Subject: Air-driven hand rehabilitation glove, right hand, size M

Hello,

We supply accessories to a large maker of rehabilitation equipment. It sells a table-top air unit for patients who can't open or close their fingers after a stroke, and it needs the glove that this unit drives. Please design the right hand in size M: 180 mm long and 80 mm wide, with fingers up to 100 mm from knuckle to tip. We expect 6,000 a year. Our customer reopens the price every year, so the works cost, hose included, should start at 55 euros or less.

The glove must take the hand from a stretch, with the knuckles 20° back past straight, to a fist: 60° at the knuckles, 90° at the middle joints, 35° at the end joints and 40° at each thumb joint. Joints should move at about 60° a second, and each digit also alone. We need a grip of 7 N, shared by the five fingertips, and enough pull to straighten a finger against 1.2 N at its tip.

A helper must get it onto a clenched hand. The patient should feel a cup in the palm and bend the wrist a little. The glove may weigh 180 g without its hose, and nothing may stand more than 35 mm off the wrist. It should last 200,000 strokes indoors, at up to 35 °C. We allow no electricity on the hand.

The unit stands up to 1.2 m away. It has five channels, each at +150 kPa (160 at most) or -70 kPa, and one pump of 11 l/min. Everything under air must bear 200 kPa. Its socket is fixed: it takes a round plug 23 mm across with one key, five spigots 3.7 mm thick and 6 mm long on a 12 mm circle, a face seal at each, and two bayonet lugs.

Our workshop sews soft goods and moulds small plastic parts. It has no blow moulding, and its sewers can't ease flat cloth into double curves.

Kind regards

---

**What a finger asks for**

The grip of 7 N is 1.4 N at each fingertip. On a straight finger of 100 mm that is 0.14 N m at the knuckle. Opening against 1.2 N asks for 0.12 N m the other way. The unit gives air only, in five channels, so each digit gets one channel and its joints share the pressure.

**Push and pull from one bellows**

A bladder could close the finger and a spring open it. But that spring would take its 0.12 N m from every closing stroke. Pressure gives about 0.21 N m, so only 0.09 would be left, below the 0.14 needed. Suction is there anyway, so I use bellows on the back of each digit: pressure lengthens them and curls the finger, and suction shortens them and straightens it.

The wearer's own joints are the hinges, which saves a frame and its fitting. One bellows along the whole finger would be about six times as long as it is thick, and would arch off the hand. I put one over each joint instead, with stiff anchors between. The little finger's stall ends 31 mm earlier than the others, so one longer bellows spans its two outer joints. The thumb has two. That makes 13.

**Sizing the bellows**

Crests are 16.5 mm across and roots 11.4 mm, with a wall of 0.5 mm, or 0.55 at the knuckle. The mean diameter of 13.45 mm gives 142 mm².

- Closing at 150 kPa: 21 N on a lever of 10 mm down to the cloth gives 0.21 N m, against 0.14.
- Opening at -70 kPa: 9.9 N on 16 mm down to the wearer's joint gives 0.159 N m, against 0.12.

A bend draws the folds out. At the middle joint, 90° × 16 mm is 25 mm, or 2.5 mm for each of ten folds. I allow 10 N for the stiffness of the folds, which leaves 11 N there, or 0.11 N m before the cloth takes its share. The fingertip, about 60 mm away, needs 0.08. The knuckle starts 24° back and has the longest stroke of the long fingers' joints, so its bellows has thirteen folds. It is curved by 38° to follow the hand as it thickens toward the wrist.

**A material to hold 200 kPa**

The bellows are polyether TPU of 90 Shore A. At 200 kPa the hoop stress is about 0.2 × 8.25 / 0.5 = 3.3 MPa, against about 8 MPa at 100% stretch. With 85 Shore A, which has 6 MPa there, I estimate that a free bellows balloons at about 218 kPa. That margin is gone once the TPU has lost 8% of its stiffness, which I expect before 35 °C. The harder grade balloons at about 218 × 8 / 6 = 290 kPa and may lose 31% first, so no softer grade may replace it. Its stiffer folds take more of the thrust in a fist: I allow 10 N, against about 5 for 85 Shore A.

The workshop has no blow moulding. The bellows are injection-moulded over a ribbed core and blown off it with air. The roots must then pass the core's ribs: 7.75 / 5.2 is a stretch of half, which limits the depth of the folds.

**Anchors that can't peel off**

The thrust tips a tip cap with up to 22.7 N × 10 mm = 0.23 N m. Cement alone under its foot, 7 by 14.6 mm, would see about 2 MPa in peel, too much for soft foam. So a plate under the cloth grips each foot by two studs, welded into it. They are 4.8 mm long along the digit and 2.8 mm wide. Together they see 230 / 21.5 = 11 MPa; turned the other way they would see 18.

Anchors and plates are moulded in PC-ABS, which solvent-welds to the bellows' necks. Each anchor holds its own sockets and air way, so no tube runs along a finger.

**Price: few tools for five digits**

Separate sizes for every finger would fit a little better, but multiply the moulds. One inlet, one link and one tip cap serve all 18 anchor places, two plates sit under them, and four bellows moulds fill 13 places. The four finger pockets share one last. Cloth that curves one way is cut flat; pockets, thumb and hand panels curve both ways and are blocked on lasts, since the sewers can't ease them into shape.

**Cloth that gives, and a hand that goes in**

The cloth lies 6 mm above the wearer's joints. A long finger's fist turns 209° from the stretch, which asks 22 mm of 73 mm of free cloth, or 30%. Its middle joint asks most: 9.4 mm of the 18.4 mm between its two feet, or 51%, unless the link slides on the finger. A stretch laminate of 1.5 mm without a woven core gives about 50% under the thrust, so samples must show that the fist closes. At 51% it pulls back with about 21 N, but only 6 mm above the wearer's middle joint: 0.13 N m, against 11 N × 16 mm = 0.18 N m from the bellows. The little finger's outer joints have the least to spare, since they ask 125° × 6 mm = 13 mm of 23.8 mm, or 55%. An elastic gusset bridges each finger's knuckle.

A closed glove can't go onto a clenched hand. This one opens from the cuff's edge through to the open palm, under a flap with hook tape. A strap crosses the palm, and narrows from 25 mm at the wrist to 12 mm in the thumb's web.

**Air to the fingers**

Five tubes of 6.5 mm down the arm would make a bundle over 17 mm thick. I use one bought hose of 8.5 mm with five lines inside, about 1.4 m long. A long finger takes about 50 ml of free air for a fist. In 1.5 s through a bore of 1.5 mm that loses about 3 kPa (32 × 18 µPa·s × 1.4 m × 9 m/s / (1.5 mm)²), so thin lines will do.

At the wrist the lines fan out in a flat ABS manifold, 37 mm across and 12.5 mm high, on a hook pad of 5 mm. The finger tubes leave it 24° apart, which is 8.1 mm between centres for tubes of 6.5 mm. They bow out over the wrist so that it can bend, and turn no tighter than 9 mm; they would kink under 8. The plug follows the unit's socket, with five bought O-rings.

**Sew first, then stiff parts**

1. Sew cuff, hand panels, flap, stalls and strap while everything is limp.
2. Weld each digit's bellows and anchors on a bench, and test for leaks.
3. Lay each actuator on its digit. Bring the plates in from the open palm and push their studs up through the cloth.
4. Bond the hose into plug and connectors, and close the manifold with three screws.
5. Press the manifold onto the cuff, and fit the five tubes.

The manifold lifts off and its tubes pull off their barbs, so a hose can be changed, together with the manifold and plug bonded to it. A leaking bellows can't: it is welded in, and that is the price of a light joint.

**Check against the brief**

- Hand size: to be tried on. A long stall ends about 103 mm from the knuckle inside, which leaves a finger of 100 mm little room.
- Stretch of 20°: met with a relaxed hand, 24°.
- Fist: to be tested. The ranges allow 90°, 110° and 60° on the long fingers, 140° for the little finger's outer joints together, and 50° and 60° on the thumb. Cloth and folds may stop the fingers short of the ends of these ranges, the little finger first. Even for the fist its outer joints ask 55% of cloth that gives about 50%, so they need stretchier cloth or a longer free length.
- Grip of 7 N: not met in the full fist, by my estimate, and to be tested on a more open hand. A straight finger has 0.21 N m for the 0.14 needed, before folds and cloth take their share. In the full fist a long finger's middle joint keeps only 0.18 - 0.13 = 0.05 N m if the folds take 10 N, too little for the 0.08 of the full grip. This stays open: the cloth there must pull back with at most 16 N instead of 21, or the buyer must say whether less grip will do in a full fist. At the far ends of all ranges even 85 Shore A would leave only 0.06 N m at knuckle and middle joint, by my estimate, and 90 leaves less.
- Opening against 1.2 N: to be tested. Near straight, 0.159 N m is enough, but on a bent finger a drawn-out bellows may flatten under suction; its collapse pressure has still to be worked out.
- 60° a second: to be tested. The whole hand takes about 0.2 l of free air, at least 1.1 s of pumping, and the pump slows against pressure. A turn of 90° may take 1.5 s, so I need the pump's flow at 150 kPa from the buyer. Each digit moves alone on its own line.
- 200 kPa and 35 °C: to be tested by bursting warm samples, since TPU softens. By my estimate 90 Shore A may lose 31% of its stiffness before it balloons at 200 kPa.
- 200,000 strokes: to be tested. A finger blocked at 160 kPa on every stroke leaves the studs' roots little margin, so their stress, with the notch at the fillet, must first be set against the fatigue strength of PC-ABS.
- Mass: about 145 g by estimate, against 180; to be weighed.
- Height off the wrist: met. The manifold stands about 20 mm off, and the thumb's tube, which stands furthest out, about 28, against 35.
- Reach of 1.2 m: met, with about 1.4 m of hose.
- Clenched hand, cup and wrist: the openings and slack are there; to be tried with patients.
- No electricity: met.
- Socket: not fully shown. The plug is 23 mm across, with five spigots of 3.7 by 6 mm on a 12 mm circle, as asked. The brief gives no sizes for key, lugs and seals; the buyer must supply them before the plug's mould is cut.
- 55 euros: not costed. Parts, labour and tools at 6,000 a year must be added up before release. The shared anchors, bellows and pocket last serve it.

The first tool to prove is the bellows' core. Its ribs are only 0.2 mm thick on the straight bellows.

design.py (build123d, millimetres) builds the pieces and their assembly, and ends with product, the parts list, where each made piece names the folder of its shop programs. Its other words: bodies: what moves as one, the first standing still; joins: how the copies of a body hold; joints: a tree, each at 0 in the pose drawn; cables: drawn only; order: each copy with the way it comes from, and how far; show: about six seconds of the product at work; stands: false if it is held, hung or bolted down; mounted: what a wall, door or bench holds; slings: cloth or cord fast to two bodies; in_place: wound, tied or threaded where it sits; yearly: how many are made in a year; spec: the ratings, loads, sizes and flows of such a product; drives: what moves each axis; tools: tool points with their payload. Part 1 of 2:

FILE: design.py
"""Air-driven hand rehabilitation glove, right hand, size M, as worn on the stretched hand."""
from functools import cache
from itertools import accumulate
from math import acos, asin, atan2, cos, degrees, pi, radians, sin, tan

from build123d import *


# The glove's frame: origin in the middle of the cuff's edge, x toward the fingers, y toward the thumb, z out of the back of the hand.
WORN = Pos(70, 0, 68.6) * Rot(0, -147, 0) * Rot(-150, 0, 0)

# ---- Cloth: four-way stretch foam laminate with knitted faces
CLOTH, BODY, WRAP = 1.5, 2, 3  # orange panels, black hand panels, black cuff and flap
TAPE, HOOKS, BINDING_W = 0.5, 0.5, 7
THREAD_D, STITCH_W, STITCH_PITCH = 0.4, 1.8, 2.6
# The orange laminate has no woven core: like the gussets it gives about 50% under a bellows' thrust, and 80% before the knit locks
# Between the feet of a long finger 73 of cloth are free. Over the wearer's joints the fist asks 22 more, and the ends of all three ranges 30

# ---- Wrist
CUFF_L, CUFF_R = 52, 22  # length, outside radius of its corners
CUFF_EDGE, CUFF_FRONT = (31, 24.5), (37, 28.5)  # half width and half height at each end
CUFF_SLIT, SLIT_Y = 1, -4.5  # the glove opens under the flap, from the cuff's edge right through to the open palm
FLAP_X, FLAP_W, FLAP_ROOT, FLAP_TIP = 32, 45, -56, 39  # middle line, width, ends round the wrist from the middle of the palm side

# ---- Palm strap: from the little finger's side of the wrist across the palm, through the thumb's web, and back to the manifold
STRAP_W, STRAP_WAIST, STRAP_TAIL, STRAP_TAPER = 25, 12, 20, 105  # its width on the palm side, in the web and on the back, and the length over which it widens each way
STRAP_ENDS, STRAP_PALM = ((24, -37.5, -3), (25, 26, 23)), ((59, -17), (77, 0))  # its ends, and its line over the heel of the hand
STRAP_WAY = (  # a point where it passes, its normal there, and the radius by which it turns onto that
    ((95, 13, -30), (0.5, -0.05, -0.85), 18),
    ((106, 24.5, -22), (0.65, 0.25, -0.8), 31),
    ((88.5, 35.5, 9), (0.2, 0.9, 0.3), 15),
    ((58, 31, 23), (0.2, 0.75, 0.75), 21),
)
STRAP_LAST_R, STRAP_LEAN = 20, 39  # onto the wrist, where it lies so far round from the back
LOOP_PALM, LOOP_WEB, LOOP_PLAY = 34, 12, 0.25  # the loop's length each way from the waist, and its room round the strap
LOBE_H, LOBE_AT = 2.5, 0.7  # how far its two lobes puff up, and at what share of its width
PATCH_L, PATCH_W, PATCH_T, PATCH_R, PATCH_IN = 20, 15, 1, 2, 4  # hook tape under the strap, and how far in from its ends

# ---- Hand: its skin runs through ribs from the cuff's front edge. Two ribs carry each finger's inlet; ten more go round by the palm
RIB_Y, CREASE_R = 6, 12  # either side of an inlet's middle; the hollow where the stretched fingers rise from the knuckles
RIB_STARTS = (50, 69, 84, 103, 117, 132, 143, 157, 170, 187, 206, 226, 250, 276, 304, 330, 358, 28)  # on the cuff, in degrees from the thumb side over the back
HAND = {  # x: (y, z) of those ten, from the little finger's side round the palm to the thumb's side
    70: ((-43.5, 5), (-43.5, -5), (-38, -17), (-28, -27), (-14, -32.5), (2, -32.5), (18, -31), (31, -21), (37, -4), (34, 14)),
    90: ((-52, 2.5), (-51.5, -5), (-47, -14), (-37, -23), (-21, -28), (-3, -31), (13, -30), (25, -19), (33, -4), (33, 10)),
    112: ((-54.5, -1.5), (-54, -8), (-50, -14), (-43, -18), (-24, -22), (-4, -24), (13, -24), (26, -17), (34, -6), (33, 6)),
    150: ((-28, -13), (-4, -13), (16, -12), (30, -7), (38, 3), (37, 13)),  # the first four run on into the little finger's pocket
}
HAND_STATIONS = (46, 52, 59, 66, 73, 80, 87, 94, 100, 106, 111, 116, 121, 126, 131, 136, 142, 148)
PALM_TOP = -2  # the palm's opening is cut to that height
PALM_EDGE = ((150, -52), (130, -47), (112, -45), (98, -39), (88, -25), (85, -8), (88, 10), (98, 25))
# The thenar panel covers the ball of the thumb, and is set into the back panel along this seam, from the index finger's knuckle through the web, and round by the wrist to the palm
THUMB_SEAM = ((122, 33, 9), (110, 33.5, 0), (98, 32, -6), (87, 31.5, -7.5), (79, 34, -5.5), (71, 35.5, -4.5), (64, 36, -7), (60, 34.5, -13), (58.5, 31.5, -19.5), (62.5, 26, -25), (72, 18, -29.5), (81, 12, -31), (89, 16, -27))
THUMB_HOLE = (81, 23, -20), (0.15, 0.8, -0.6)  # the middle of that seam, and the way it faces
THENAR_FOOT = ((36, 6), (33.5, -5.5), (30, -13), (25, -20.5), (18.5, -26.5), (11, -31.5), (2, -34.5))  # the thenar panel's edge inside the hand, seen along the palm
FOOT_SLANT = (78, 0, 0), -10, 9  # place, spread and lift of that view
# A gusset of elastic cloth bridges each knuckle. It is lapped under the back panel and under the finger's back, and stitched to both
GUSSET_T, GUSSET_TAIL, GUSSET_LAP, GUSSET_END, PANEL_END = 1, 13, 8, 29, -11  # the last two along the finger

# Stripping stretches the roots by half. At rest they hold the finger straight, and suction closes the gaps between the folds
CREST_R, ROOT_R, PITCH, WALL = 8.25, 5.7, 1.8, 0.5
CREST_ROUND, ROOT_ROUND = 0.6, 0.28  # outside radii
TIP_FOLDS, JOINT_FOLDS, LITTLE_FOLDS = 11, 10, 13  # the thumb and the short little finger have two bellows each, the others three
FOLD_END, NECK_L = 0.2, 4.5  # each neck stands so far clear of its anchor, and reaches so far into it
TIP_L, JOINT_L, LITTLE_L = (2 * FOLD_END + n * PITCH for n in (TIP_FOLDS, JOINT_FOLDS, LITTLE_FOLDS))
STRETCH, BOW, BOW_PITCH = 24, 38, 2.1  # the knuckles stand so far back past straight; the angle of their bellows, as the hand thickens toward the wrist, and its mean pitch
BOW_WALL = 0.55  # its curved mould fills less evenly
BOW_FOLDS, KNUCKLE_RUN = 13, 11.5  # it has the longest stroke; the wearer's knuckle lies so far back from its first fold
BOW_L = BOW_FOLDS * BOW_PITCH
BOW_R = BOW_L / radians(BOW)

# ---- Anchors: tip cap, link and inlet, each one moulding with its own sockets and air way
# Necks and tubes are primed and solvent-welded into the sockets with cyclohexanone; the air presses each neck against its socket
ANCHOR_R, ANCHOR_H, DRAFT, END_DRAFT, PIN_DRAFT, EDGE_R = 6.8, 9.5, 1.5, 0.75, 0.5, 0.5
CAP_L, LINK_L, INLET_L, ANCHOR_WALL, FOOT_WALL = 7, 16, 17, 1.1, 1.25
FOOT_W, FOOT_H, SINK = 14.6, 4, 0.2  # the foot flares from that height, and is drawn so far into the cloth
RIM_L, RIM_H = 1.5, 0.6  # the rim round the inlet's rear end
TUBE_SOCKET, AIR_R, CORED = 6, 5.4, 4  # the tube's depth in the inlet, the air way behind the necks, and the foot's hollow
VENT_W, VENT_H = 3, 1.8  # a notch under the bellows lets solvent and wash water out of that hollow
BOND, LEAD_IN = 0.03, 0.2  # the cement's room
# Each foot is cemented to the cloth, and a plate grips the cloth against it. Its two studs pass through and are solvent-welded into the foot
PLATE_L, PLATE_W, PLATE_T, PLATE_R, PLATE_EDGE = 17, 13, 1.6, 5, 1  # its face on the skin is polished and rounded all round
NOSE, NAIL_T = 13, 2.2  # a cap's plate covers the nail. Its nose is cemented into the stall's tip, so that the cap lifts the pocket itself
# The studs are oblong along the digit: the foam gives, so they carry the moment by which the bellows' thrust tips a cap or an inlet
STUD_X, STUD_W, STUD_R, STUD_ROOT = 4.8, 2.8, 0.5, 0.6  # their section, its corners, and the fillet at their root
STUD_Y, STUD_L, STUD_HOLE = 4.4, 4.3, 3.4
SLOT_X, SLOT_W = STUD_X + 1, STUD_W + 0.8  # their round-ended slots in the cloth
SLOT_ENDS = (SLOT_W - SLOT_X) / 2, (SLOT_X - SLOT_W) / 2  # the centres of those ends
GRIPPED = CLOTH - SINK  # the cloth under a foot
BARB = ((0, 2.3), (0.3, 2), (3.6, 2), (3.8, 2.25), (7, 1.72))  # (x, r): for tube of 3.5 bore
BARB_BORE = 1.5

# ---- Fingers: x along the finger, from just ahead of the knuckle. Each has one back and one pocket, edge-stitched together
CROWN, FINGER_W = 6.5, 21
SEAM_Z = CROWN - CLOTH
AXIS_Z = CROWN - SINK + ANCHOR_H  # of the bellows
LINK_1 = 10.5
LINK_2 = LINK_1 + LINK_L + JOINT_L
BACK_START, BACK_R = 1, 3  # a back's rear edge and its corners
TIP, LITTLE_TIP = (cap + CAP_L / 2 + NOSE + GRIPPED for cap in (LINK_2 + LINK_L + TIP_L, LINK_1 + LINK_L + LITTLE_L))
DEPTH, TAPER, DOME, FULLNESS = 14, 9, 21, 2.5  # a pocket's depth where its round tip begins, the angle at which it deepens, that tip's length, and how full its section is
POCKET_L, LITTLE_POCKET_L = 74, 50
CUT_OUT, LITTLE_CUT_OUT = (53, 12, 3, 6), (37, 9, 3, 4)  # its apex from the tip and under the seam; how far it opens back and ahead, at the palm side
FLARE = 8  # how far the index finger's back widens toward the thumb
FINGERS = {"index": ((127, 25, 5.5), 7, 23, 2), "middle": ((132, 2.5, 4.5), 4, 23, 1), "ring": ((125.5, -18, 3), -2.5, 21.5, 17), "little": ((120, -43.5, -2), -14, 18.5, 13)}  # place, spread, lift, roll
ARCH = 15  # the back of the hand arches, so the last two stalls sit that far round on their fingers, which still bend side by side

# ---- Thumb: origin under the rear end of its inlet, x along the actuator. Its sleeve is a back and a front panel
THUMB_AT, THUMB_TURN = (64, 43, -13.5), (53, -8, -73)  # spread, lift, roll
SLEEVE_TIP, SLEEVE_SLOPE = INLET_L + JOINT_L + LINK_L + TIP_L + CAP_L / 2 + NOSE, 18  # where the side seam meets the crown, and the angle between them
# From that tip along the seam: x, half the width inside, and the depth under the seam. The first rows are the ball of the thumb
SLEEVE_ROWS = ((-114, 7, 4), (-100, 11.5, 7), (-84, 13.5, 8), (-68, 13.5, 9), (-52, 13.5, 13.5), (-36, 13, 13), (-20, 11, 9), (-8, 8, 5), (-2, 4, 2.2), (0, 0.4, 0.4))
SLEEVE_FULLNESS, BALL_START, BALL_SAG = (3.2, 2.1), -86, 0.03  # of back and front; where the crown starts to fall away to the wrist, and how fast
HEM_X, HEM_LEAN = 18, 18  # the hem crosses the crown there, and leans back toward the palm

# ---- Manifold
HUB_AT, HUB_TURN = (35, 4), 38  # inside, each air line ends in its own connector
HUB_R, HUB_H, HUB_SPLIT, HUB_WALL, HUB_EDGE, BASE_EDGE, HUB_SEAM = 18.5, 12.5, 6, 1.5, 3.5, 1, 0.4
HUB_DRAFT = 3.5  # the mould's halves shut on each other along this wall, in the seats for hose and connectors
PAD_D, PAD_T, PAD_CUT, PAD_NOTCH = 35, 5, 9, 6  # hook tape on foam, over all the cuff's flat; it is cut back on the thumb side and notched for the screws
PORTS = {"thumb": 44, "index": -50, "middle": -74, "ring": -98, "little": -122}  # the hose enters at 180
SCREW_R, SCREWS = 13.7, (88, 7, -148)
SCREW_D, SCREW_L, SCREW_SEAT, BOSS_FOOT, BOSS_D, CUP_H = 2.2, 6.5, 2, 3.2, 5, 1.2  # the cover's bosses stand in cups of the base
PORT_START, PORT_D, PORT_FLANGE, SOCKET_L = 12.5, 4.8, 6.2, 4
SADDLE_L, SADDLE_W = 4.5, 11  # the sheath is bonded into it, and takes a pull on the hose off the lines

# ---- Hoses and plug
TUBE_D, TUBE_BORE = 6.5, 3.5
THUMB_LOOP = (42, 49, 10), (0.1, -0.8, -0.6)  # a point on the thumb's tube, and its way there; the branch tubes would kink under R 8, and bend no tighter than 9
# The fingers' tubes cross the wrist, and each bows out through these points, so that the wrist can bend
TUBE_BOWS = {"index": ((72, 3, 39), (78, 15, 32)), "middle": ((68, -14, 39),), "ring": ((66, -30, 38),), "little": ((52, -45, 33),)}
SHEATH_D, SHEATH_BORE, LINE_D, LINE_BORE, LINE_R = 8.5, 7.1, 2.5, 1.5, 2.2  # bought five-core hose: the sheath is extruded over the lines, and is stripped back at each end
HOSE_START, HOSE_RUN, HOSE_BEND, HOSE_R = 13, (22, 45), 36, 80  # the hose is about 1400 long; only its ends are drawn
PLUG_D, PLUG_R, NIPPLE_D, NIPPLE_L, SHROUD_L, PLUG_FLOOR, GRIP_L = 23, 6, 3.7, 6, 10, 2, 28
SKIRT_D, SKIRT_L, GRIP_LAP, GRIP_PLAY = PLUG_D - 2.4, 4, 6, 0.3  # the grip holds the plug's skirt and the end of the sheath, on which it slides freely until it is bonded
PLUG_FILLET = 0.6  # where shroud and skirt meet the floor
RING_BORE, RING_CORD, GROOVE_D, GROOVE_DEPTH = 3.5, 1, 6.1, 0.8  # a face seal at the foot of each nipple, squeezed 20% by the control unit's socket
LUG_W, LUG_H, LUG_OUT = 4, 3, 2.2  # the socket's bayonet ring draws the plug in by two lugs


# ---------------------------------------------------------------- places
def steps(a, b, count):
    return [a + (b - a) * k / count for k in range(count + 1)]


def turned(at, spread, lift, roll=0):
    return Pos(at) * Rot(0, 0, spread) * Rot(0, -lift, 0) * Rot(roll, 0, 0)


def spot(place, *point):
    return (place * Pos(*point)).position


def way(place, *direction):
    return spot(place, *direction) - place.position


def bow(run):
    """The place `run` along the knuckle bellows' curve, back from its first fold."""
    return Pos(-FOLD_END, 0, BOW_R) * Rot(0, degrees(run / BOW_R), 0) * Pos(0, 0, -BOW_R)


FAR = 200  # beyond any piece
UP = (Align.CENTER, Align.CENTER, Align.MIN)
LONG = ("index", "middle", "ring")
DIGITS = (*FINGERS, "thumb")
FLARE_Y, FLARE_Z = ((front - edge) / CUFF_L for edge, front in zip(CUFF_EDGE, CUFF_FRONT))
FRAME = {name: turned(*finger) for name, finger in FINGERS.items()}
FINGER_INLET = Pos(LINK_1, 0, AXIS_Z) * bow(BOW_L) * Pos(-FOLD_END - INLET_L, 0, -ANCHOR_H)
THUMB = turned(THUMB_AT, *THUMB_TURN)
SLEEVE = THUMB * Pos(SLEEVE_TIP, 0, -GRIPPED) * Rot(0, -SLEEVE_SLOPE, 0)
HEM = THUMB * Pos(HEM_X, 0, 0) * Rot(0, HEM_LEAN, 0)  # x points out of the black body
INLET = {name: frame * FINGER_INLET for name, frame in FRAME.items()} | {"thumb": THUMB}
FIRST_LINK = {name: frame * Pos(LINK_1, 0, CROWN - SINK) for name, frame in FRAME.items()} | {"thumb": THUMB * Pos(INLET_L + JOINT_L, 0, 0)}
LAST_LINK = {name: place * Pos((LINK_2 - LINK_1) * (name in LONG), 0, 0) for name, place in FIRST_LINK.items()}
CAP = {name: place * Pos(LINK_L + (LITTLE_L if name == "little" else TIP_L), 0, 0) for name, place in LAST_LINK.items()}
LINKS = [*FIRST_LINK.values(), *(LAST_LINK[name] for name in LONG)]
# The middle of each foot of a digit, from the inlet to the cap
FEET = {name: [INLET[name] * Pos(INLET_L / 2, 0, 0), *(link * Pos(LINK_L / 2, 0, 0) for link in (FIRST_LINK[name], LAST_LINK[name])[:1 + (name in LONG)]), CAP[name] * Pos(CAP_L / 2, 0, 0)] for name in DIGITS}
# Each plate's place, on the inside of the cloth
PLATES = {name: [foot * Pos(0, 0, SINK - (BODY if k == 0 else CLOTH + GUSSET_T * (k == 1 and name in FINGERS))) for k, foot in enumerate(FEET[name])] for name in DIGITS}
BACK_END = dict.fromkeys(LONG, TIP) | {"little": LITTLE_TIP}
POCKET_START = dict.fromkeys(LONG, TIP - POCKET_L) | {"little": LITTLE_TIP - LITTLE_POCKET_L}
PAD = Pos(*HUB_AT, CUFF_EDGE[1] + FLARE_Z * HUB_AT[0]) * Rot(0, -degrees(atan2(FLARE_Z, 1)), 0)
HUB = PAD * Pos(0, 0, PAD_T) * Rot(0, 0, HUB_TURN)
PORT = {name: Rot(0, 0, angle) * Pos(PORT_START, 0, HUB_SPLIT) for name, angle in PORTS.items()}
HOSE_IN = Pos(-HOSE_START, 0, HUB_SPLIT) * Rot(0, 0, 180)  # x runs down the hose


def down_hose(angle):
    return HOSE_IN * Pos(HOSE_RUN[0], -HOSE_R, 0) * Rot(0, 0, -angle) * Pos(0, HOSE_R, 0)


HOSE_OUT = down_hose(HOSE_BEND) * Pos(HOSE_RUN[1], 0, 0)
PLUG = HOSE_OUT * Pos(GRIP_L - GRIP_LAP, 0, 0) * Rot(0, 90, 0)  # z points out of the plug
LINE_TURN = {"thumb": 72, "index": 144, "middle": 0, "ring": -144, "little": -72}  # each line's place in the sheath


# ---------------------------------------------------------------- cloth that is blocked on a last
def moved_out(rings, out):
    """Rings of points on a skin, which run anticlockwise round its length, each moved so far along the skin's normal."""
    normal = lambda k, i: (rings[k][(i + 1) % len(rings[k])] - rings[k][i - 1]).cross(rings[min(k + 1, len(rings) - 1)][i] - rings[max(k - 1, 0)][i]).normalized()
    return [[point + normal(k, i) * out for i, point in enumerate(ring)] for k, ring in enumerate(rings)]


def flattened(ring, like):
    """On the plane through its middle that lies square to the other ring's axis."""
    plane = Plane(sum(ring, Vector()) / len(ring), z_dir=sum((a.cross(b) for a, b in zip(like, like[1:] + like[:1])), Vector()))
    return [point.project_to_plane(plane) for point in ring]


def closed(ring):
    heading = (ring[1] - ring[-1]) / 2
    return Wire([Edge.make_spline([*ring, ring[0]], [heading, heading], parameters=list(range(len(ring) + 1)), scale=False)])


def skin(rings, out):
    """The solid whose skin lies `out` outside the one through these rings."""
    first, *others, last = moved_out(rings, out)
    return Solid.make_loft([closed(ring) for ring in (flattened(first, rings[0]), *others, flattened(last, rings[-1]))])


def oval(x, half, up, down, fullness):
    """A ring across X that is widest at z = 0, from its top. fullness, above and below: 2 is an ellipse, 3 is full."""
    def point(y, z):
        n, height = fullness[z < 0], (up, down)[z < 0]
        return Vector(x, 0, 0) + Vector(0, y, z) / (abs(y / half) ** n + abs(z / height) ** n) ** (1 / n)

    return [point(-half * sin(a), (up * down) ** 0.5 * cos(a)) for a in steps(0, 2 * pi, 24)[:-1]]


def smooth(points, count=24):
    return Edge.make_spline([Vector(p) for p in points]).positions(steps(0, 1, count))


def at_x(line, x):
    a, b = next(pair for pair in zip(line, line[1:]) if pair[1].X >= x - 1e-6)
    return a + (b - a) * ((x - a.X) / (b.X - a.X))


def blocked(outside, inside, low, high, trims=(), holes=()):
    """What lies between two skins within a box, less its trims and the holes for the studs.
    A trim is (frame, outline, from, to): a knife of that outline, which goes along the frame's z."""
    with BuildPart() as panel:
        add(outside)
        add(inside, mode=Mode.SUBTRACT)
        with Locations([low]):
            Box(*(Vector(high) - Vector(low)), align=Align.MIN, mode=Mode.INTERSECT)
        for frame, outline, start, end in trims:
            with BuildSketch(Plane(frame * Pos(0, 0, start))):
                Polygon(*outline, align=None)
            extrude(amount=end - start, dir=way(frame, 0, 0, 1), mode=Mode.SUBTRACT)
        for place in holes:
            with Locations(place):
                Cylinder(SLOT_W / 2, 4 * BODY, mode=Mode.SUBTRACT)
    return panel.part


def stud_holes(feet, frame=Location()):
    """In a blocked panel, each stud's slot is two holes that overlap."""
    return [frame.inverse() * foot * Pos(x, y, 0) for foot in feet for y in (-STUD_Y, STUD_Y) for x in SLOT_ENDS]


def cut_beyond(frame, left, right, reach=FAR / 2):
    """The trim that takes off all that lies ahead of a frame, between those two y."""
    return frame * Rot(-90, 0, 0), [(0, -reach), (FAR, -reach), (FAR, reach), (0, reach)], left, right


def finger_depth(to_tip):
    """Inside a pocket, under its seam."""
    return DEPTH + (to_tip - DOME) * tan(radians(TAPER))


@cache
def finger_skin(out):
    """The last for all four pockets: origin at the tip, on the seam."""
    stations = [(x, 1) for x in steps(-POCKET_L - 6, -DOME, 8)[:-1]]
    stations += [((DOME - CLOTH) * sin(radians(a)) - DOME, cos(radians(a))) for a in (0, 18, 34, 48, 60, 70, 79, 87)]
    half = FINGER_W / 2 - CLOTH
    return skin([oval(x, half * f, half * f, finger_depth(-x) * f, (FULLNESS, FULLNESS)) for x, f in stations], out)


def cut_out(from_tip, under, back, ahead):
    """The notch at the finger's crease: a wedge, seen from the side."""
    reach = 5  # times as far as the palm side
    apex, drop = Vector(-from_tip, under), finger_depth(from_tip) + CLOTH - under
    return Rot(-90, 0, 0), [tuple(p)[:2] for p in (apex, apex + Vector(ahead, drop) * reach, apex + Vector(-back, drop) * reach)], -FINGER_W, FINGER_W


def pocket(length, notch):
    return blocked(finger_skin(CLOTH), finger_skin(0), (-length, -FAR, -FAR), (FAR, FAR, 0), [cut_out(*notch)])


def make_pocket():
    return pocket(POCKET_L, CUT_OUT)


def make_little_pocket():
    return pocket(LITTLE_POCKET_L, LITTLE_CUT_OUT)


@cache
def thumb_rings():
    """Inside the sleeve. The crown is straight under the actuator."""
    rise = lambda x: SLEEVE_ROWS[-1][2] - x * tan(radians(SLEEVE_SLOPE)) - BALL_SAG * min(x - BALL_START, 0) ** 2
    line = smooth(SLEEVE_ROWS, 200)
    return [oval(x, half, rise(x), down, SLEEVE_FULLNESS) for x, half, down in (line[k] for k in (*range(0, 170, 12), 178, 186, 192, 197, 200))]


@cache
def thumb_skin(out):
    return skin(thumb_rings(), out)


HEM_TRIM = cut_beyond(SLEEVE.inverse() * HEM * Rot(0, 180, 0), -FAR / 4, FAR / 4)
THUMB_HOLES = stud_holes(FEET["thumb"][1:], SLEEVE)


def make_thumb_back():
    return blocked(thumb_skin(CLOTH), thumb_skin(0), (-FAR, -FAR, 0), (FAR, FAR, FAR), [HEM_TRIM], THUMB_HOLES)


def make_thumb_front():
    return blocked(thumb_skin(CLOTH), thumb_skin(0), (-FAR, -FAR, -FAR), (FAR, FAR, 0), [HEM_TRIM])


def on_cuff(x, angle):
    """The point of the cuff's outside at x that lies at that angle from its axis."""
    outline = Wire(RectangleRounded(2 * (CUFF_EDGE[0] + FLARE_Y * x), 2 * (CUFF_EDGE[1] + FLARE_Z * x), CUFF_R).edges())
    point = (outline & Edge.make_line((0, 0), (FAR * cos(radians(angle)), FAR * sin(radians(angle))))).vertices()[0]
    return Vector(x, point.X, point.Y)


CREASE = FINGER_INLET.position.X + (spot(FINGER_INLET, 0, 0, SINK).Z - CROWN) / tan(radians(BOW)) + SINK * sin(radians(BOW))  # where the planes of a finger's back and of its inlet meet


def knuckle_line(y):
    """Of the black cloth, in a finger's frame: under the inlet, through the hollow, and on along the finger."""
    level = CREASE + CREASE_R * tan(radians(BOW / 2))
    hollow = [Vector(level - CREASE_R * sin(a), y, CROWN + CREASE_R * (1 - cos(a))) for a in steps(radians(BOW), 0, 2)]
    return [spot(FINGER_INLET, x, y, SINK) for x in steps(-2, INLET_L + 5, 4)] + hollow + [Vector(level + x, y, CROWN) for x in (5, 14, 25, 39)]


def little_side(x):
    """Four points round the little finger's pocket, from under its outer seam to its palm side."""
    depth = finger_depth(LITTLE_TIP - x) + CLOTH
    ring = oval(x, FINGER_W / 2, depth, depth, (FULLNESS, FULLNESS))
    return [spot(FRAME["little"] * Pos(0, 0, SEAM_Z), point) for point in (ring[6] - Vector(0, 0, 2), *ring[8:13:2])]


def halved(ring):
    """With one more point on the curve between each two."""
    return [point for a, b, c, d in zip(*(ring[k:] + ring[:k] for k in (-1, 0, 1, 2))) for point in (b, ((b + c) * 9 - a - d) / 16)]


@cache
def hand_rings():
    ribs = [[spot(frame, point) for point in knuckle_line(y)] for frame in FRAME.values() for y in (RIB_Y, -RIB_Y)]
    rows = [[Vector(x, *point) for point in row] for x, row in HAND.items()]
    sides = zip(*rows[:-1], *(little_side(POCKET_START["little"] + x) for x in (-6, 4, 16)))
    ribs += [*sides, *zip(*(row[-len(rows[-1]):] for row in rows))]
    lines = [smooth([on_cuff(HAND_STATIONS[0], angle), on_cuff(CUFF_L, angle), *rib], 120) for angle, rib in zip(RIB_STARTS, ribs)]
    lines = lines[-5:] + lines[:-5]  # the rings start on the palm, where the cloth is slit
    return [halved([at_x(line, x) for line in lines]) for x in HAND_STATIONS]


@cache
def hand_skin(out):
    return skin(hand_rings(), out)


def palm_trim():
    """The open palm, and the slit from there to the cuff."""
    edge, (left, right) = [tuple(p)[:2] for p in smooth(PALM_EDGE)], (SLIT_Y - CUFF_SLIT / 2, SLIT_Y + CUFF_SLIT / 2)
    before, after = [p for p in edge if p[1] < left], [p for p in edge if p[1] > right]
    slit = [(before[-1][0], left), (0, left), (0, right), (before[-1][0], right)]
    return Location(), [*before, *slit, *after, (THUMB_SEAM[0][0], edge[-1][1]), (THUMB_SEAM[0][0], FAR / 3), (FAR, FAR / 3), (FAR, edge[0][1])], -FAR / 2, PALM_TOP


def thumb_hole():
    """It is open toward the web."""
    plane = Plane(THUMB_HOLE[0], z_dir=THUMB_HOLE[1])
    edge = [plane.to_local_coords(point) for point in (*smooth(THUMB_SEAM, 48), Vector(PALM_EDGE[0][0], *THUMB_HOLE[0][1:]))]
    return plane.location, [tuple(point)[:2] for point in edge], -4 * BODY, 6 * BODY


@cache
def back_trims():
    """The palm; the thumb; the front edge over the knuckles; and the top and the end of the side, which meet the little finger's back and pocket."""
    little, inner = FRAME["little"], FINGER_W / 2 - CLOTH
    knuckles = [spot(FRAME[name], PANEL_END, y, CROWN) for name in FINGERS for y in (RIB_Y, -RIB_Y)]
    front = [tuple(p)[:2] for p in (knuckles[0] + Vector(0, FINGER_W), *smooth(knuckles[:-1]), spot(little, FAR / 2, 0, CROWN))]
    over = lambda y, z, x: (little * Plane.YZ.location, [(y, z), (RIB_Y + 1, z), (RIB_Y + 1, 2 * FINGER_W), (y, 2 * FINGER_W)], x, FAR / 2)
    return [
        palm_trim(),
        thumb_hole(),
        (Location(), [*front, (front[-1][0], front[0][1])], PALM_TOP - 1, FAR / 4),
        over(-inner, 0, PANEL_END),
        over(-FINGER_W, SEAM_Z, BACK_START),
        cut_beyond(little * Pos(POCKET_START["little"], 0, 0), -FINGER_W, FINGER_W),
    ]


BACK_HOLES, THENAR_HOLES = stud_holes(FEET[name][0] for name in FINGERS), stud_holes(FEET["thumb"][:1], SLEEVE)


def make_back_panel():
    return blocked(hand_skin(0), hand_skin(-BODY), (CUFF_L, -FAR, -FAR), (HAND_STATIONS[-2], FAR, FAR), back_trims(), BACK_HOLES)


def ball_skin(out):
    """The rear half of the thumb's last, so far outside the sleeve."""
    rings = thumb_rings()
    return skin(rings[:len(rings) // 2], CLOTH + out)


def thenar_trims():
    """At the sleeve's hem, and where it enters the hand."""
    foot = [tuple(p)[:2] for p in smooth(THENAR_FOOT)]
    hand = SLEEVE.inverse() * turned(*FOOT_SLANT) * Plane.YZ.location, [*foot, (-FAR / 4, foot[-1][1]), (-FAR / 4, foot[0][1])], -FAR / 2, FAR / 2
    return [cut_beyond(SLEEVE.inverse() * HEM, -FAR / 4, FAR / 4), hand]


def make_thenar_panel():
    return blocked(ball_skin(0), ball_skin(-BODY), (SLEEVE_ROWS[0][0] + BODY, -FAR, -FAR), (FAR, FAR, FAR), thenar_trims(), THENAR_HOLES)


# ---------------------------------------------------------------- cloth that is cut flat and rolled
class Blank:
    """A flat blank of thickness t on a plane. Its two ends are rolled down, each onto one plane after another."""

    def __init__(self, plane, t):
        self.place, self.t, self.ends = Location(plane), t, {1: [], -1: []}

    def allowance(self, angle, radius):
        return radians(angle) * (radius + self.t / 2)

    def bent(self, line, angle, radius, share=1.0):
        return line * Pos(0, 0, -radius) * Rot(0, angle * share, 0) * Pos(-share * self.allowance(angle, radius), 0, radius) * line.inverse()

    def facet(self, end, count):
        place = Location()
        for bend in self.ends[end][:count]:
            place *= self.bent(*bend)
        return place

    def flat(self, point, end=1, count=0):
        """Where a point on the facet after `count` bends lies in the blank."""
        p = spot((self.place * self.facet(end, count)).inverse(), point)
        return Vector(p.X, p.Y)

    def roll(self, end, plane, radius):
        back = (self.place * self.facet(end, len(self.ends[end]))).inverse()
        origin, normal = spot(back, plane.origin), way(back, plane.z_dir)
        angle, across = degrees(acos(normal.Z)), Vector(normal.X, normal.Y)
        start = origin.dot(normal) / across.length - radius * tan(radians(angle / 2))
        self.ends[end].append((Rot(0, 0, degrees(atan2(normal.Y, normal.X))) * Pos(start, 0, 0), angle, radius))
        return self

    def at(self, point, height=0):
        """Where a point of the blank comes to lie, at that height over its underside."""
        place = Location()
        for bends in self.ends.values():
            for line, angle, radius in bends:
                past = spot(line.inverse(), point).X
                if past <= 0:
                    break
                place *= self.bent(line, angle, radius, min(past / self.allowance(angle, radius), 1))
        return spot(place, point.X, point.Y, height)

    def rulings(self, end, count=6):
        """For each roll of that end: where lines along it lie in the blank, and what takes each to its place."""
        return [[(line * Pos(f * self.allowance(angle, radius), 0, 0), self.facet(end, k) * self.bent(line, angle, radius, f)) for f in steps(0, 1, count)] for k, (line, angle, radius) in enumerate(self.ends[end])]

    def wrapped(self, outline):
        """The blank of that outline, as it lies: its flats, and its rolls between them."""
        beyond = lambda line: line * Face.make_rect(2 * FAR, 4 * FAR, Plane((FAR, 0, 0)))
        base, lengths = outline, []
        for end in self.ends:
            rolls = self.rulings(end, 18)
            for roll, ahead in zip(rolls, [*rolls[1:], None]):
                spans = [(moved * line, [v.Y for v in (line.inverse() * outline & Edge.make_line((0, -FAR), (0, FAR))).vertices()]) for line, moved in roll]
                lengths.append(Solid.make_loft([place * Wire.make_polygon([(0, min(y), 0), (0, max(y), 0), (0, max(y), self.t), (0, min(y), self.t)]) for place, y in spans]))
                flat = outline & beyond(roll[-1][0])
                lengths += [roll[-1][1] * Solid.extrude(face, (0, 0, self.t)) for face in (flat - beyond(ahead[0][0]) if ahead else flat).faces()]
            base = base - beyond(rolls[0][0][0]) if rolls else base
        with BuildPart() as cloth:
            extrude(base, self.t, (0, 0, 1))
            add(lengths)
        return cloth.part

    def piece(self, grid):
        """grid: rows of points that cover the blank's outline, from one end to the other."""
        under, over = ([Edge.make_spline([self.at(p, h) for p in row], parameters=steps(0, 1, len(row) - 1)) for row in grid] for h in (0, self.t))
        faces = [Face.make_surface_from_curves(under[k], over[k]) for k in (0, -1)]
        for k in range(0, len(grid) - 1, 8):
            sides = [Shell.make_loft([Wire([rung]) for rung in rungs[k:k + 9]]).face() for rungs in (under, over)]
            for f in (0, 1):
                rims = [min(side.edges(), key=lambda e: e.distance_to(rungs[k + 4] @ f)) for side, rungs in zip(sides, (under, over))]
                faces.append(Face.make_surface_from_curves(*rims))
            faces += sides
        with BuildPart() as cloth:
            add(Solid(Shell(faces)).fix())
        return cloth.part


def wrist_side(quarter, lift):
    """A flat of the cuff, lifted off it: 0 the palm side, 1 the thumb side, 2 the back, -1 the little finger's side."""
    y, z = round(sin(quarter * pi / 2)), -round(cos(quarter * pi / 2))
    normal = Vector(-FLARE_Y if y else -FLARE_Z, y, z).normalized()
    core = Vector(0, y * (CUFF_EDGE[0] - CUFF_R), z * (CUFF_EDGE[1] - CUFF_R))
    return Plane(core + normal * (CUFF_R + lift), x_dir=(0, -z, y), z_dir=normal)


def round_wrist(lift, t, thumbward, backward):
    blank = Blank(wrist_side(0, lift), t)
    for end, count in ((1, thumbward), (-1, backward)):
        for k in range(1, count + 1):
            blank.roll(end, wrist_side(end * k, lift), CUFF_R + lift)
    return blank


def girth(lift):
    return 4 * (sum(CUFF_EDGE) - 2 * CUFF_R) + 2 * pi * (CUFF_R + lift)


def on_wrist(blank, lift, run, x):
    """The point of a wrist blank that lies `run` round the cuff's edge from the middle of the palm side, and x up the hand."""
    fan = 4 * (FLARE_Y + FLARE_Z)
    apex, angle = girth(lift + blank.t / 2) / fan, run / girth(0) * fan
    radius = apex + x
    for _ in range(3):
        point = Vector(radius * sin(angle), radius * cos(angle) - apex)
        radius += x - spot(blank.place, blank.at(point)).X
    return point


def cuff_band(lift, t, x0, x1):
    blank = round_wrist(lift, t, 4, 0)
    return blank, [[on_wrist(blank, lift, run, x) for x in steps(x0, x1, 4)] for run in steps(-4, girth(0) - 4 - CUFF_SLIT, 72)]


@cache
def cuff_blank():
    return cuff_band(-WRAP, WRAP, 0.3, CUFF_L + 0.2)


@cache
def cuff_binding_blank():
    return cuff_band(0, TAPE, 0, BINDING_W)


def flap_end(angle, inset=0):
    """(run, x) on the flap's round end; it is narrower round the wrist, as the cuff flares."""
    radius = FLAP_W / 2 - inset
    return FLAP_TIP + 0.85 * (radius * cos(radians(angle)) - FLAP_W / 2), FLAP_X + radius * sin(radians(angle))


@cache
def flap_blank():
    blank = round_wrist(HOOKS, WRAP, 1, 1)
    ends = [flap_end(a) for a in steps(-80, 80, 12)]
    return blank, [[on_wrist(blank, HOOKS, FLAP_ROOT + f * (run - FLAP_ROOT), x) for run, x in ends] for f in steps(0, 1, 40)]


@cache
def flap_binding_blank():
    lift = HOOKS + WRAP
    blank, insets = round_wrist(lift, TAPE, 1, 1), steps(0, BINDING_W, 3)
    leg = lambda side: [[(run, flap_end(side, i)[1]) for i in insets] for run in steps(FLAP_ROOT, flap_end(side)[0], 24)[:-1]]
    rows = leg(-90) + [[flap_end(a, i) for i in insets] for a in steps(-90, 90, 16)] + leg(90)[::-1]
    return blank, [[on_wrist(blank, lift, *p) for p in row] for row in rows]


@cache
def flap_hooks_blank():
    blank = round_wrist(0, HOOKS, 1, 0)
    return blank, [[on_wrist(blank, 0, run, x) for x in steps(FLAP_X - 12.5, FLAP_X + 12.5, 4)] for run in steps(3, FLAP_TIP - 9, 16)]


STRAP_LIFT = HOOKS + WRAP + PATCH_T  # it lies on the flap, over its hook tape
LEAN = Vector(-FLARE_Y * sin(radians(STRAP_LEAN)) - FLARE_Z * cos(radians(STRAP_LEAN)), sin(radians(STRAP_LEAN)), cos(radians(STRAP_LEAN))).normalized()
STRAP_REST = Plane(Vector(0, CUFF_EDGE[0] - CUFF_R, CUFF_EDGE[1] - CUFF_R) + LEAN * (CUFF_R + PATCH_T), z_dir=LEAN)


@cache
def strap_line():
    """The strap's blank, its middle line there, and the length along that to the waist."""
    blank = round_wrist(STRAP_LIFT, CLOTH, 0, 1)
    points = [blank.flat(STRAP_ENDS[0], -1, 1), *(blank.flat((x, y, -CUFF_EDGE[1] - STRAP_LIFT - FLARE_Z * x)) for x, y in STRAP_PALM)]
    for k, (point, normal, radius) in enumerate(STRAP_WAY, 1):
        points.append(blank.roll(1, Plane(point, z_dir=normal), radius).flat(point, 1, k))
    points.append(blank.roll(1, STRAP_REST, STRAP_LAST_R).flat(STRAP_ENDS[1], 1, len(STRAP_WAY) + 1))
    line = Edge.make_spline(points)
    return blank, line, line.param_at_point(points[4]) * line.length


def strap_half(run):
    """Half the strap's width, so far from its waist."""
    return STRAP_WAIST / 2 + ((STRAP_TAIL if run > 0 else STRAP_W) - STRAP_WAIST) / 2 * sin(pi / 2 * min(abs(run) / STRAP_TAPER, 1)) ** 2


def on_strap(run, side):
    """The point of the strap's blank so far from its waist, and so far to the left of its middle."""
    _, line, waist = strap_line()
    share = (waist + run) / line.length
    return line @ share + Vector(0, 0, 1).cross(line % share) * side


@cache
def strap_blank():
    """Rows across it, between its round ends."""
    blank, line, waist = strap_line()
    lanes = [(STRAP_W / 2 * (1 - cos(radians(a))), sin(radians(a))) for a in steps(-78, 78, 8)]
    runs = lambda f: [(short + f * (line.length - 2 * short) - waist, side) for short, side in lanes]
    return blank, [[on_strap(run, side * strap_half(run)) for run, side in runs(f)] for f in steps(0, 1, 96)]


def patch_place(end):
    """Where the hook tape lies in the strap's blank, under its first or its last end."""
    rows = strap_blank()[1][::end]
    run = rows[10][4] - rows[0][4]
    return Pos(rows[0][4]) * Rot(0, 0, degrees(atan2(run.Y, run.X))) * Pos(PATCH_L / 2 + PATCH_IN, 0, 0)


@cache
def side_hooks_blank():
    blank, place = round_wrist(HOOKS + WRAP, PATCH_T, 0, 1), patch_place(1)
    place = Pos(blank.flat(STRAP_ENDS[0], -1, 1) - strap_blank()[1][0][4]) * place
    return blank, [[spot(place, u, v, 0) for v in steps(-PATCH_W / 2, PATCH_W / 2, 4)] for u in steps(-PATCH_L / 2, PATCH_L / 2, 16)]


BACK_HOOKS = strap_line()[0].place * strap_line()[0].facet(1, None) * patch_place(-1) * Pos(0, 0, -PATCH_T)


def along_strap(run, side=0, height=0):
    blank = strap_line()[0]
    return spot(blank.place, blank.at(on_strap(run, side), height))


@cache
def loop_skin(out):
    """The mandrel for the strap's loop: flat beneath, with two lobes on top."""
    def ring(run):
        half, high = strap_half(run) + 4 * LOOP_PLAY, CLOTH / 2 + LOOP_PLAY
        puff = lambda point: 1 + (point.Z > 0) * LOBE_H / high * sin(pi / 2 * point.Y / (LOBE_AT * half)) ** 2
        return [along_strap(run, point.Y, CLOTH / 2 + point.Z * puff(point)) for point in oval(0, half, high, high, (3, 3))]

    return skin([ring(run) for run in steps(-LOOP_PALM - 8, LOOP_WEB + 4, 17)], out)


def loop_trims():
    """Its two mouths, square across the strap."""
    mouth = lambda run, end: Location(Plane(along_strap(run), x_dir=along_strap(run + end / 2) - along_strap(run - end / 2), z_dir=(along_strap(run + 0.5) - along_strap(run - 0.5)).cross(along_strap(run, 1) - along_strap(run, -1))))
    return [cut_beyond(mouth(run, end), -STRAP_W, STRAP_W, STRAP_W / 2) for run, end in ((-LOOP_PALM, -1), (LOOP_WEB, 1))]


def make_strap_loop():
    """A padded sleeve that carries the strap through the thumb's web. It is stitched down along its middle, through the strap."""
    return blocked(loop_skin(CLOTH), loop_skin(0), (-FAR, -FAR, -FAR), (FAR, FAR, FAR), loop_trims())


def punched(outline, places):
    """A flat outline with the two slots for a plate's studs at each of those x."""
    with BuildSketch() as cut:
        add(outline)
        with Locations([(x, 0) for x in places]), GridLocations(0, 2 * STUD_Y, 1, 2):
            SlotOverall(SLOT_X, SLOT_W, mode=Mode.SUBTRACT)
    return cut.face()


def back_outline(name):
    """A finger's back, in one piece from the knuckle to the round tip."""
    half, start, dome = FINGER_W / 2, POCKET_START[name], BACK_END[name] - DOME
    with BuildSketch() as cut:
        with Locations((BACK_START, 0)):
            Rectangle(dome - BACK_START, FINGER_W, align=(Align.MIN, Align.CENTER))
        with Locations((dome, 0)):
            Ellipse(DOME, half)
        if name == "index":
            with BuildLine():
                ThreePointArc((start + 2, half), ((start + BACK_START) / 2, half + 0.7 * FLARE), (BACK_START, half + FLARE))
                Polyline((BACK_START, half + FLARE), (BACK_START, half), (start + 2, half))
            make_face()
        fillet(cut.vertices().group_by(Axis.X)[0], BACK_R)
    return punched(cut.face(), [spot(FRAME[name].inverse(), foot.position).X for foot in FEET[name][1:]])


def finger_back(name):
    with BuildPart() as back:
        extrude(back_outline(name), CLOTH, (0, 0, 1))
    return back.part


def make_index_back():
    return finger_back("index")


def make_finger_back():
    return finger_back("middle")


def make_little_back():
    return finger_back("little")


@cache
def gusset_blank():
    """Its x runs back from the finger's origin, and its face on the skin lies uppermost. It is as wide as a stall is inside, and narrows to its tail."""
    blank, half = Blank(Plane((0, 0, SEAM_Z), x_dir=(-1, 0, 0), z_dir=(0, 0, -1)), GUSSET_T), FINGER_W / 2 - CLOTH
    blank.roll(1, Plane(FINGER_INLET * Pos(0, 0, SINK - BODY) * Rot(180, 0, 0)), CREASE_R + BODY)
    side = [(-GUSSET_END, half), (-PANEL_END, half), (GUSSET_LAP - PANEL_END, GUSSET_TAIL / 2)]
    return blank, punched(Face(Wire.make_polygon([*((x, -y) for x, y in side), *side[::-1]])), [-LINK_1 - LINK_L / 2])


def make_gusset():
    blank, outline = gusset_blank()
    return blank.wrapped(outline)


def rolled(cut):
    blank, grid = cut
    return blank.piece(grid)


def make_cuff():
    return rolled(cuff_blank())


def make_cuff_binding():
    return rolled(cuff_binding_blank())


def make_flap():
    return rolled(flap_blank())


def make_flap_binding():
    return rolled(flap_binding_blank())


def make_flap_hooks():
    return rolled(flap_hooks_blank())


def make_strap():
    return rolled(strap_blank())


def make_side_hooks():
    return rolled(side_hooks_blank())


def make_back_hooks():
    with BuildPart() as patch:
        with BuildSketch():
            RectangleRounded(PATCH_L, PATCH_W, PATCH_R)
        extrude(amount=PATCH_T)
    return patch.part


def pad_outline():
    with BuildSketch() as cut:
        Circle(PAD_D / 2)
        with Locations((0, PAD_CUT)):
            Rectangle(PAD_D, PAD_D, align=(Align.CENTER, Align.MIN), mode=Mode.SUBTRACT)
        with Locations([Rot(0, 0, HUB_TURN + angle) * Pos(SCREW_R + PAD_NOTCH / 2, 0, 0) for angle in SCREWS]):
            SlotOverall(2 * PAD_NOTCH, PAD_NOTCH, mode=Mode.SUBTRACT)
    return cut.face()


def make_manifold_pad():
    with BuildPart() as pad:
        extrude(pad_outline(), PAD_T)
    return pad.part


# ---------------------------------------------------------------- bellows
def fold_line(pitch, depth):
    """Half a fold from root to crest, so deep under its outside: three (x, radius) points on the root's arc, and three on the crest's."""
    root, crest = Vector(0, ROOT_R + ROOT_ROUND), Vector(pitch / 2, CREST_R - CREST_ROUND)
    low, high = ROOT_ROUND + depth, CREST_ROUND - depth
    flank = atan2((crest - root).Y, (crest - root).X) + asin((low + high) / (crest - root).length)
    outward = lambda angle: Vector(-sin(angle), cos(angle))
    return [root - outward(a) * low for a in steps(0, flank, 2)], [crest + outward(a) * high for a in steps(flank, 0, 2)]


def fold_runs(count, pitch, depth, necks):
    """The (x, radius) points of a bellows' skin, from the start of its first fold: two for each straight run, five or three for each arc."""
    root, crest = fold_line(pitch, depth)
    back = lambda points: [Vector(pitch - p.X, p.Y) for p in points[::-1]]
    moved = lambda points, k: [p + Vector(k * pitch, 0) for p in points]
    first, last = ([Vector(-FOLD_END - neck, ROOT_R - depth), root[0]] for neck in necks)
    runs = [first, root]
    for k in range(count):
        trough = moved(back(root), k) + (moved(root[1:], k + 1) if k < count - 1 else [])
        runs += [moved([root[-1], crest[0]], k), moved(crest + back(crest)[1:], k), moved(back([root[-1], crest[0]]), k), trough]
    return [*runs, moved(back(last), count - 1)]


def turned_body(profile, plane=Plane.XY):
    """A solid of revolution about the plane's x axis, from (x, radius) points."""
    with BuildPart() as body:
        with BuildSketch(plane):
            Polygon((profile[0][0], 0), *profile, (profile[-1][0], 0), align=None)
        revolve(axis=Axis(plane.origin, plane.x_dir))
    return body.part


def straight_bellows(count, depth=0, necks=(NECK_L, NECK_L)):
    """What lies within the skin at that depth; x starts at the rear anchor's face."""
    runs = fold_runs(count, PITCH, depth, necks)
    first, last = runs[0][0], runs[-1][-1]
    with BuildPart() as body:
        with BuildSketch(Plane((FOLD_END, 0, 0))):
            with BuildLine():
                for run in runs:
                    Line(*run) if len(run) == 2 else ThreePointArc(run[0], run[len(run) // 2], run[-1])
                Polyline(last, (last.X, 0), (first.X, 0), first)
            make_face()
        revolve(axis=Axis.X)
    return body.part


def bowed_bellows(depth=0, necks=(NECK_L, NECK_L)):
    """The same along the knuckle's curve; x runs back from the link's face. Each root and crest keeps its round, so the wall stays even."""
    def ring(point):
        crest = 0.5 * (point.Y > (ROOT_R + CREST_R) / 2)
        on_curve = min(max((round(point.X / BOW_PITCH - crest) + crest) * BOW_PITCH, 0), BOW_L)
        return bow(on_curve) * Pos(on_curve - point.X, 0, 0) * Wire.make_circle(point.Y, Plane.YZ)

    runs = [list(map(ring, run)) for run in fold_runs(BOW_FOLDS, BOW_PITCH, depth, necks)]
    return Solid(Shell([*(Shell.make_loft(rings).face() for rings in runs), Face(runs[0][0]), Face(runs[-1][-1])])).fix()

def hollow(outside, inside):
    with BuildPart() as part:
        add(outside)
        add(inside, mode=Mode.SUBTRACT)
    return part.part


def bellows(count):
    return hollow(straight_bellows(count), straight_bellows(count, WALL, (FAR, FAR)))


def make_tip_bellows():
    return bellows(TIP_FOLDS)


def make_joint_bellows():
    return bellows(JOINT_FOLDS)


def make_little_bellows():
    """It spans both outer joints of the little finger."""
    return bellows(LITTLE_FOLDS)


def make_knuckle_bellows():
    return hollow(bowed_bellows(), bowed_bellows(BOW_WALL, (2 * NECK_L, 2 * NECK_L)))


# ---------------------------------------------------------------- anchors
BARB_L, PIN_TAPER, ON_AXIS = BARB[-1][0], tan(radians(PIN_DRAFT)), Pos(0, 0, ANCHOR_H)


def saddle(proud=0):
    """An anchor's section: a round top on sides that flare into the foot."""
    lean, radius = radians(DRAFT), ANCHOR_R + proud
    shoulder = Vector(radius * cos(lean), ANCHOR_H + radius * sin(lean))
    waist = Vector(shoulder.X + (shoulder.Y - FOOT_H) * tan(lean), FOOT_H)
    with BuildSketch() as outline:
        with BuildLine():
            side = Line(shoulder, waist)
            TangentArc(waist, (FOOT_W / 2 + proud / 2, 0), tangent=side % 1)
            mirror(about=Plane.YZ)
            ThreePointArc(shoulder, (0, ANCHOR_H + radius), (-shoulder.X, shoulder.Y))
            Line((-FOOT_W / 2 - proud / 2, 0), (FOOT_W / 2 + proud / 2, 0))
        make_face()
    return Plane.YZ * outline.face()


def anchor_body(length, rim=False, blind=False):
    """The outside; its ends lean in from the foot."""
    top = ANCHOR_H + 2 * ANCHOR_R
    lean = top * tan(radians(END_DRAFT))
    with BuildPart() as body:
        extrude(saddle(), length, (1, 0, 0))
        if rim:
            extrude(saddle(RIM_H), RIM_L, (1, 0, 0))
        with BuildSketch(Plane.XZ):
            Polygon((length, 0), (length - lean, top), (lean, top), (0, 0), align=None)
        extrude(amount=FOOT_W, both=True, mode=Mode.INTERSECT)
        if rim or blind:
            fillet(body.faces().sort_by(Axis.X)[-1 if blind else 0].edges().filter_by(lambda edge: edge.center().Z > EDGE_R), EDGE_R)
    return body.part


def socket(radius, depth):
    """The (x, radius) profile of a cemented socket, from outside its lead-in to its shoulder."""
    mouth = radius + BOND + depth * PIN_TAPER
    return [(-1, mouth + LEAD_IN), (LEAD_IN, mouth + LEAD_IN), (2 * LEAD_IN, mouth), (depth + BOND, radius + BOND)]


def neck_bore(depth):
    """A neck's socket, and the air way behind it."""
    return [*socket(ROOT_R, NECK_L), (NECK_L + BOND, AIR_R), (depth, AIR_R - (depth - NECK_L) * PIN_TAPER)]


def from_front(length, profile):
    return [(length - x, r) for x, r in profile[::-1]]


BOSS_END, BOSS_R = TUBE_SOCKET + FOOT_WALL, TUBE_D / 2 + ANCHOR_WALL  # the tube's socket stands in the inlet's air way


def link_bores():
    """From the rear and from the front."""
    return [ON_AXIS * turned_body(profile) for profile in (neck_bore(LINK_L / 2), from_front(LINK_L, neck_bore(LINK_L / 2)))]


def cap_bores():
    return [ON_AXIS * turned_body(neck_bore(CAP_L - ANCHOR_WALL - EDGE_R / 2))]


def inlet_bores():
    tube = turned_body([*socket(TUBE_D / 2, TUBE_SOCKET), (TUBE_SOCKET + BOND, TUBE_BORE / 2), (BOSS_END, TUBE_BORE / 2)])
    boss = turned_body([(0, BOSS_R), (BOSS_END, BOSS_R - BOSS_END * PIN_TAPER)])
    return [ON_AXIS * tube, ON_AXIS * hollow(turned_body(from_front(INLET_L, neck_bore(INLET_L - RIM_L))), boss)]


def stud_sections(out=0):
    """Of a plate's two studs at their root, grown so far all round."""
    with BuildSketch() as sections, GridLocations(0, 2 * STUD_Y, 1, 2):
        RectangleRounded(STUD_X + 2 * out, STUD_W + 2 * out, STUD_R + out)
    return sections.sketch


def foot_hollows(length):
    """The two holes for the studs, and the pocket that leaves an even wall round them and under the air way."""
    inside, between, width = length - 2 * FOOT_WALL, 2 * (STUD_Y - FOOT_WALL) - STUD_W, 2 * (ANCHOR_R - ANCHOR_WALL)
    wing = (inside - STUD_X) / 2 - FOOT_WALL
    with BuildPart() as room:
        with BuildSketch(), Locations((length / 2, 0)):
            RectangleRounded(inside - wing * (length > CAP_L), between, EDGE_R)
        extrude(amount=CORED, taper=DRAFT)
        if length > CAP_L:
            with BuildSketch(), Locations((length / 2, 0)), GridLocations(inside - wing, 0, 2, 1):
                RectangleRounded(wing, width, EDGE_R)
            extrude(amount=CORED, taper=DRAFT)
            with BuildSketch(), Locations((length, 0)):
                Rectangle(4 * FOOT_WALL, VENT_W)
            extrude(amount=VENT_H, taper=4 * DRAFT)
        with BuildSketch(Plane.YZ), Locations((0, ANCHOR_H)):
            Circle(ANCHOR_R + EDGE_R / 2)
        extrude(amount=length, mode=Mode.SUBTRACT)
        extrude(Pos(length / 2, 0, 0) * stud_sections(BOND), STUD_HOLE, taper=PIN_DRAFT)
        extrude(Pos(length / 2, 0, 0) * stud_sections(BOND + LEAD_IN), 2 * LEAD_IN, taper=45)
    return room.part


def anchor(length, bores, **ends):
    with BuildPart() as part:
        add(anchor_body(length, **ends))
        add(bores, mode=Mode.SUBTRACT)
        add(foot_hollows(length), mode=Mode.SUBTRACT)
    return part.part


def make_link():
    return anchor(LINK_L, link_bores())


def make_tip_cap():
    return anchor(CAP_L, cap_bores(), blind=True)


def make_inlet():
    return anchor(INLET_L, inlet_bores(), rim=True)


def plate(nose, thickness):
    """Origin on the face that bears on the cloth, between the studs."""
    with BuildPart() as part:
        with BuildSketch():
            RectangleRounded(PLATE_L, PLATE_W, PLATE_R)
            if nose:
                split(bisect_by=Plane.YZ, keep=Keep.BOTTOM)
                with BuildLine():
                    Polyline((PLATE_R, PLATE_W / 2), (0, PLATE_W / 2), (0, -PLATE_W / 2), (PLATE_R, -PLATE_W / 2))
                    EllipticalCenterArc((PLATE_R, 0), nose - PLATE_R, PLATE_W / 2, -90, arc_size=180)
                make_face()
        extrude(amount=-thickness)
        fillet(part.edges().group_by(Axis.Z)[0], PLATE_EDGE)
        extrude(stud_sections(), STUD_L, taper=PIN_DRAFT)
        seat = part.faces().filter_by(Plane.XY).sort_by(Axis.Z)[1]
        fillet([edge for root in seat.inner_wires() for edge in root.edges()], STUD_ROOT)
        chamfer(part.edges().group_by(Axis.Z)[-1], LEAD_IN)
    return part.part


def make_anchor_plate():
    return plate(0, PLATE_T)


def make_nail_plate():
    return plate(NOSE, NAIL_T)


# ---------------------------------------------------------------- manifold
PORT_END = HUB_R + 1 - PORT_START  # the tube butts on the connector's outer flange
SCREW_AT = [Rot(0, 0, angle) * Pos(SCREW_R, 0, 0) for angle in SCREWS]


def hub_openings():
    """Seats for the five connectors and for the hose, and the groove that runs round the seam."""
    with BuildPart() as groove:
        with BuildSketch(Plane.XZ), Locations((HUB_R, HUB_SPLIT)):
            RegularPolygon(HUB_SEAM, 4)
        revolve(axis=Axis.Z)
    seats = [place * turned_body([(HUB_R - PORT_START - 4, PORT_D / 2 + 0.1), (PORT_END, PORT_D / 2 + 0.1)]) for place in PORT.values()]
    return seats + [groove.part, HOSE_IN * turned_body([(HUB_R - SADDLE_L - HOSE_START - 0.2, SHEATH_D / 2 + 0.05), (HUB_R - HOSE_START + 1, SHEATH_D / 2 + 0.05)])]


def hub_half(rise, edge):
    """The outside of the cover, or with a negative rise of the base."""
    with BuildPart() as half:
        with BuildSketch(Plane.XY.offset(HUB_SPLIT)):
            Circle(HUB_R)
        extrude(amount=rise, taper=HUB_DRAFT)
        fillet(half.edges().sort_by(Axis.Z)[-1 if rise > 0 else 0], edge)
    return half.part


def head_seats():
    return [place * Solid.make_cone(2.4, 2.3, SCREW_SEAT) for place in SCREW_AT]


def make_manifold_base():
    with BuildPart() as base:
        add(hub_half(-HUB_SPLIT, BASE_EDGE))
        with BuildSketch(Plane.XY.offset(HUB_SPLIT)):
            Circle(HUB_R - HUB_WALL)
        extrude(amount=HUB_WALL - HUB_SPLIT, taper=HUB_DRAFT, mode=Mode.SUBTRACT)
        fillet(base.edges().filter_by_position(Axis.Z, HUB_WALL - 0.01, HUB_WALL + 0.01), 0.6)
        with BuildSketch(Plane.XY.offset(1)), Locations((SADDLE_L - HUB_R, 0)):
            Rectangle(SADDLE_L - 1.2, SADDLE_W + 0.2, align=(Align.MAX, Align.CENTER))
        extrude(amount=HUB_SPLIT - 1, taper=1)
        with Locations(SCREW_AT):
            with Locations((0, 0, 1)):
                Cone(3.6, 3.5, BOSS_FOOT + CUP_H - 1, align=UP)
            with Locations((0, 0, BOSS_FOOT)):
                Cone(BOSS_D / 2 - 0.1, BOSS_D / 2 + 0.2, CUP_H, align=UP, mode=Mode.SUBTRACT)
            Cylinder(SCREW_D / 2 + 0.1, 2 * HUB_SPLIT, mode=Mode.SUBTRACT)
        add(head_seats() + hub_openings(), mode=Mode.SUBTRACT)
    return base.part


def make_manifold_cover():
    with BuildPart() as cover:
        add(hub_half(HUB_H - HUB_SPLIT, HUB_EDGE))
        offset(amount=-HUB_WALL, openings=cover.faces().sort_by(Axis.Z)[0])
        with Locations(SCREW_AT), Locations((0, 0, BOSS_FOOT)):
            Cone(BOSS_D / 2 - 0.2, BOSS_D / 2, HUB_H - 1.2 - BOSS_FOOT, align=UP)
            Cone(0.88, 0.82, HUB_H - HUB_WALL - BOSS_FOOT - 0.5, align=UP, mode=Mode.SUBTRACT)
        add(hub_openings(), mode=Mode.SUBTRACT)
    return cover.part


CONNECTOR_AIR = [(0, LINE_D / 2 + 0.25), (0.4, LINE_D / 2 + 0.07), (SOCKET_L, LINE_D / 2 + 0.03), (SOCKET_L, LINE_BORE / 2 - 0.05), (PORT_END + BARB_L, BARB_BORE / 2 + 0.07)]


WALL_IN, WALL_OUT, FLANGE_T = HUB_R - HUB_WALL - 0.45 - PORT_START, HUB_R + 0.1 - PORT_START, 1.5  # the housing's wall lies between the connector's flanges


def make_tube_connector():
    r, flange = PORT_D / 2, PORT_FLANGE / 2
    outside = [(0, r), (WALL_IN - FLANGE_T, r), (WALL_IN - FLANGE_T, flange), (WALL_IN, flange), (WALL_IN, r), (WALL_OUT, r), (WALL_OUT, flange), (PORT_END, flange), *((PORT_END + x, b) for x, b in BARB)]
    return hollow(turned_body(outside), turned_body(CONNECTOR_AIR))
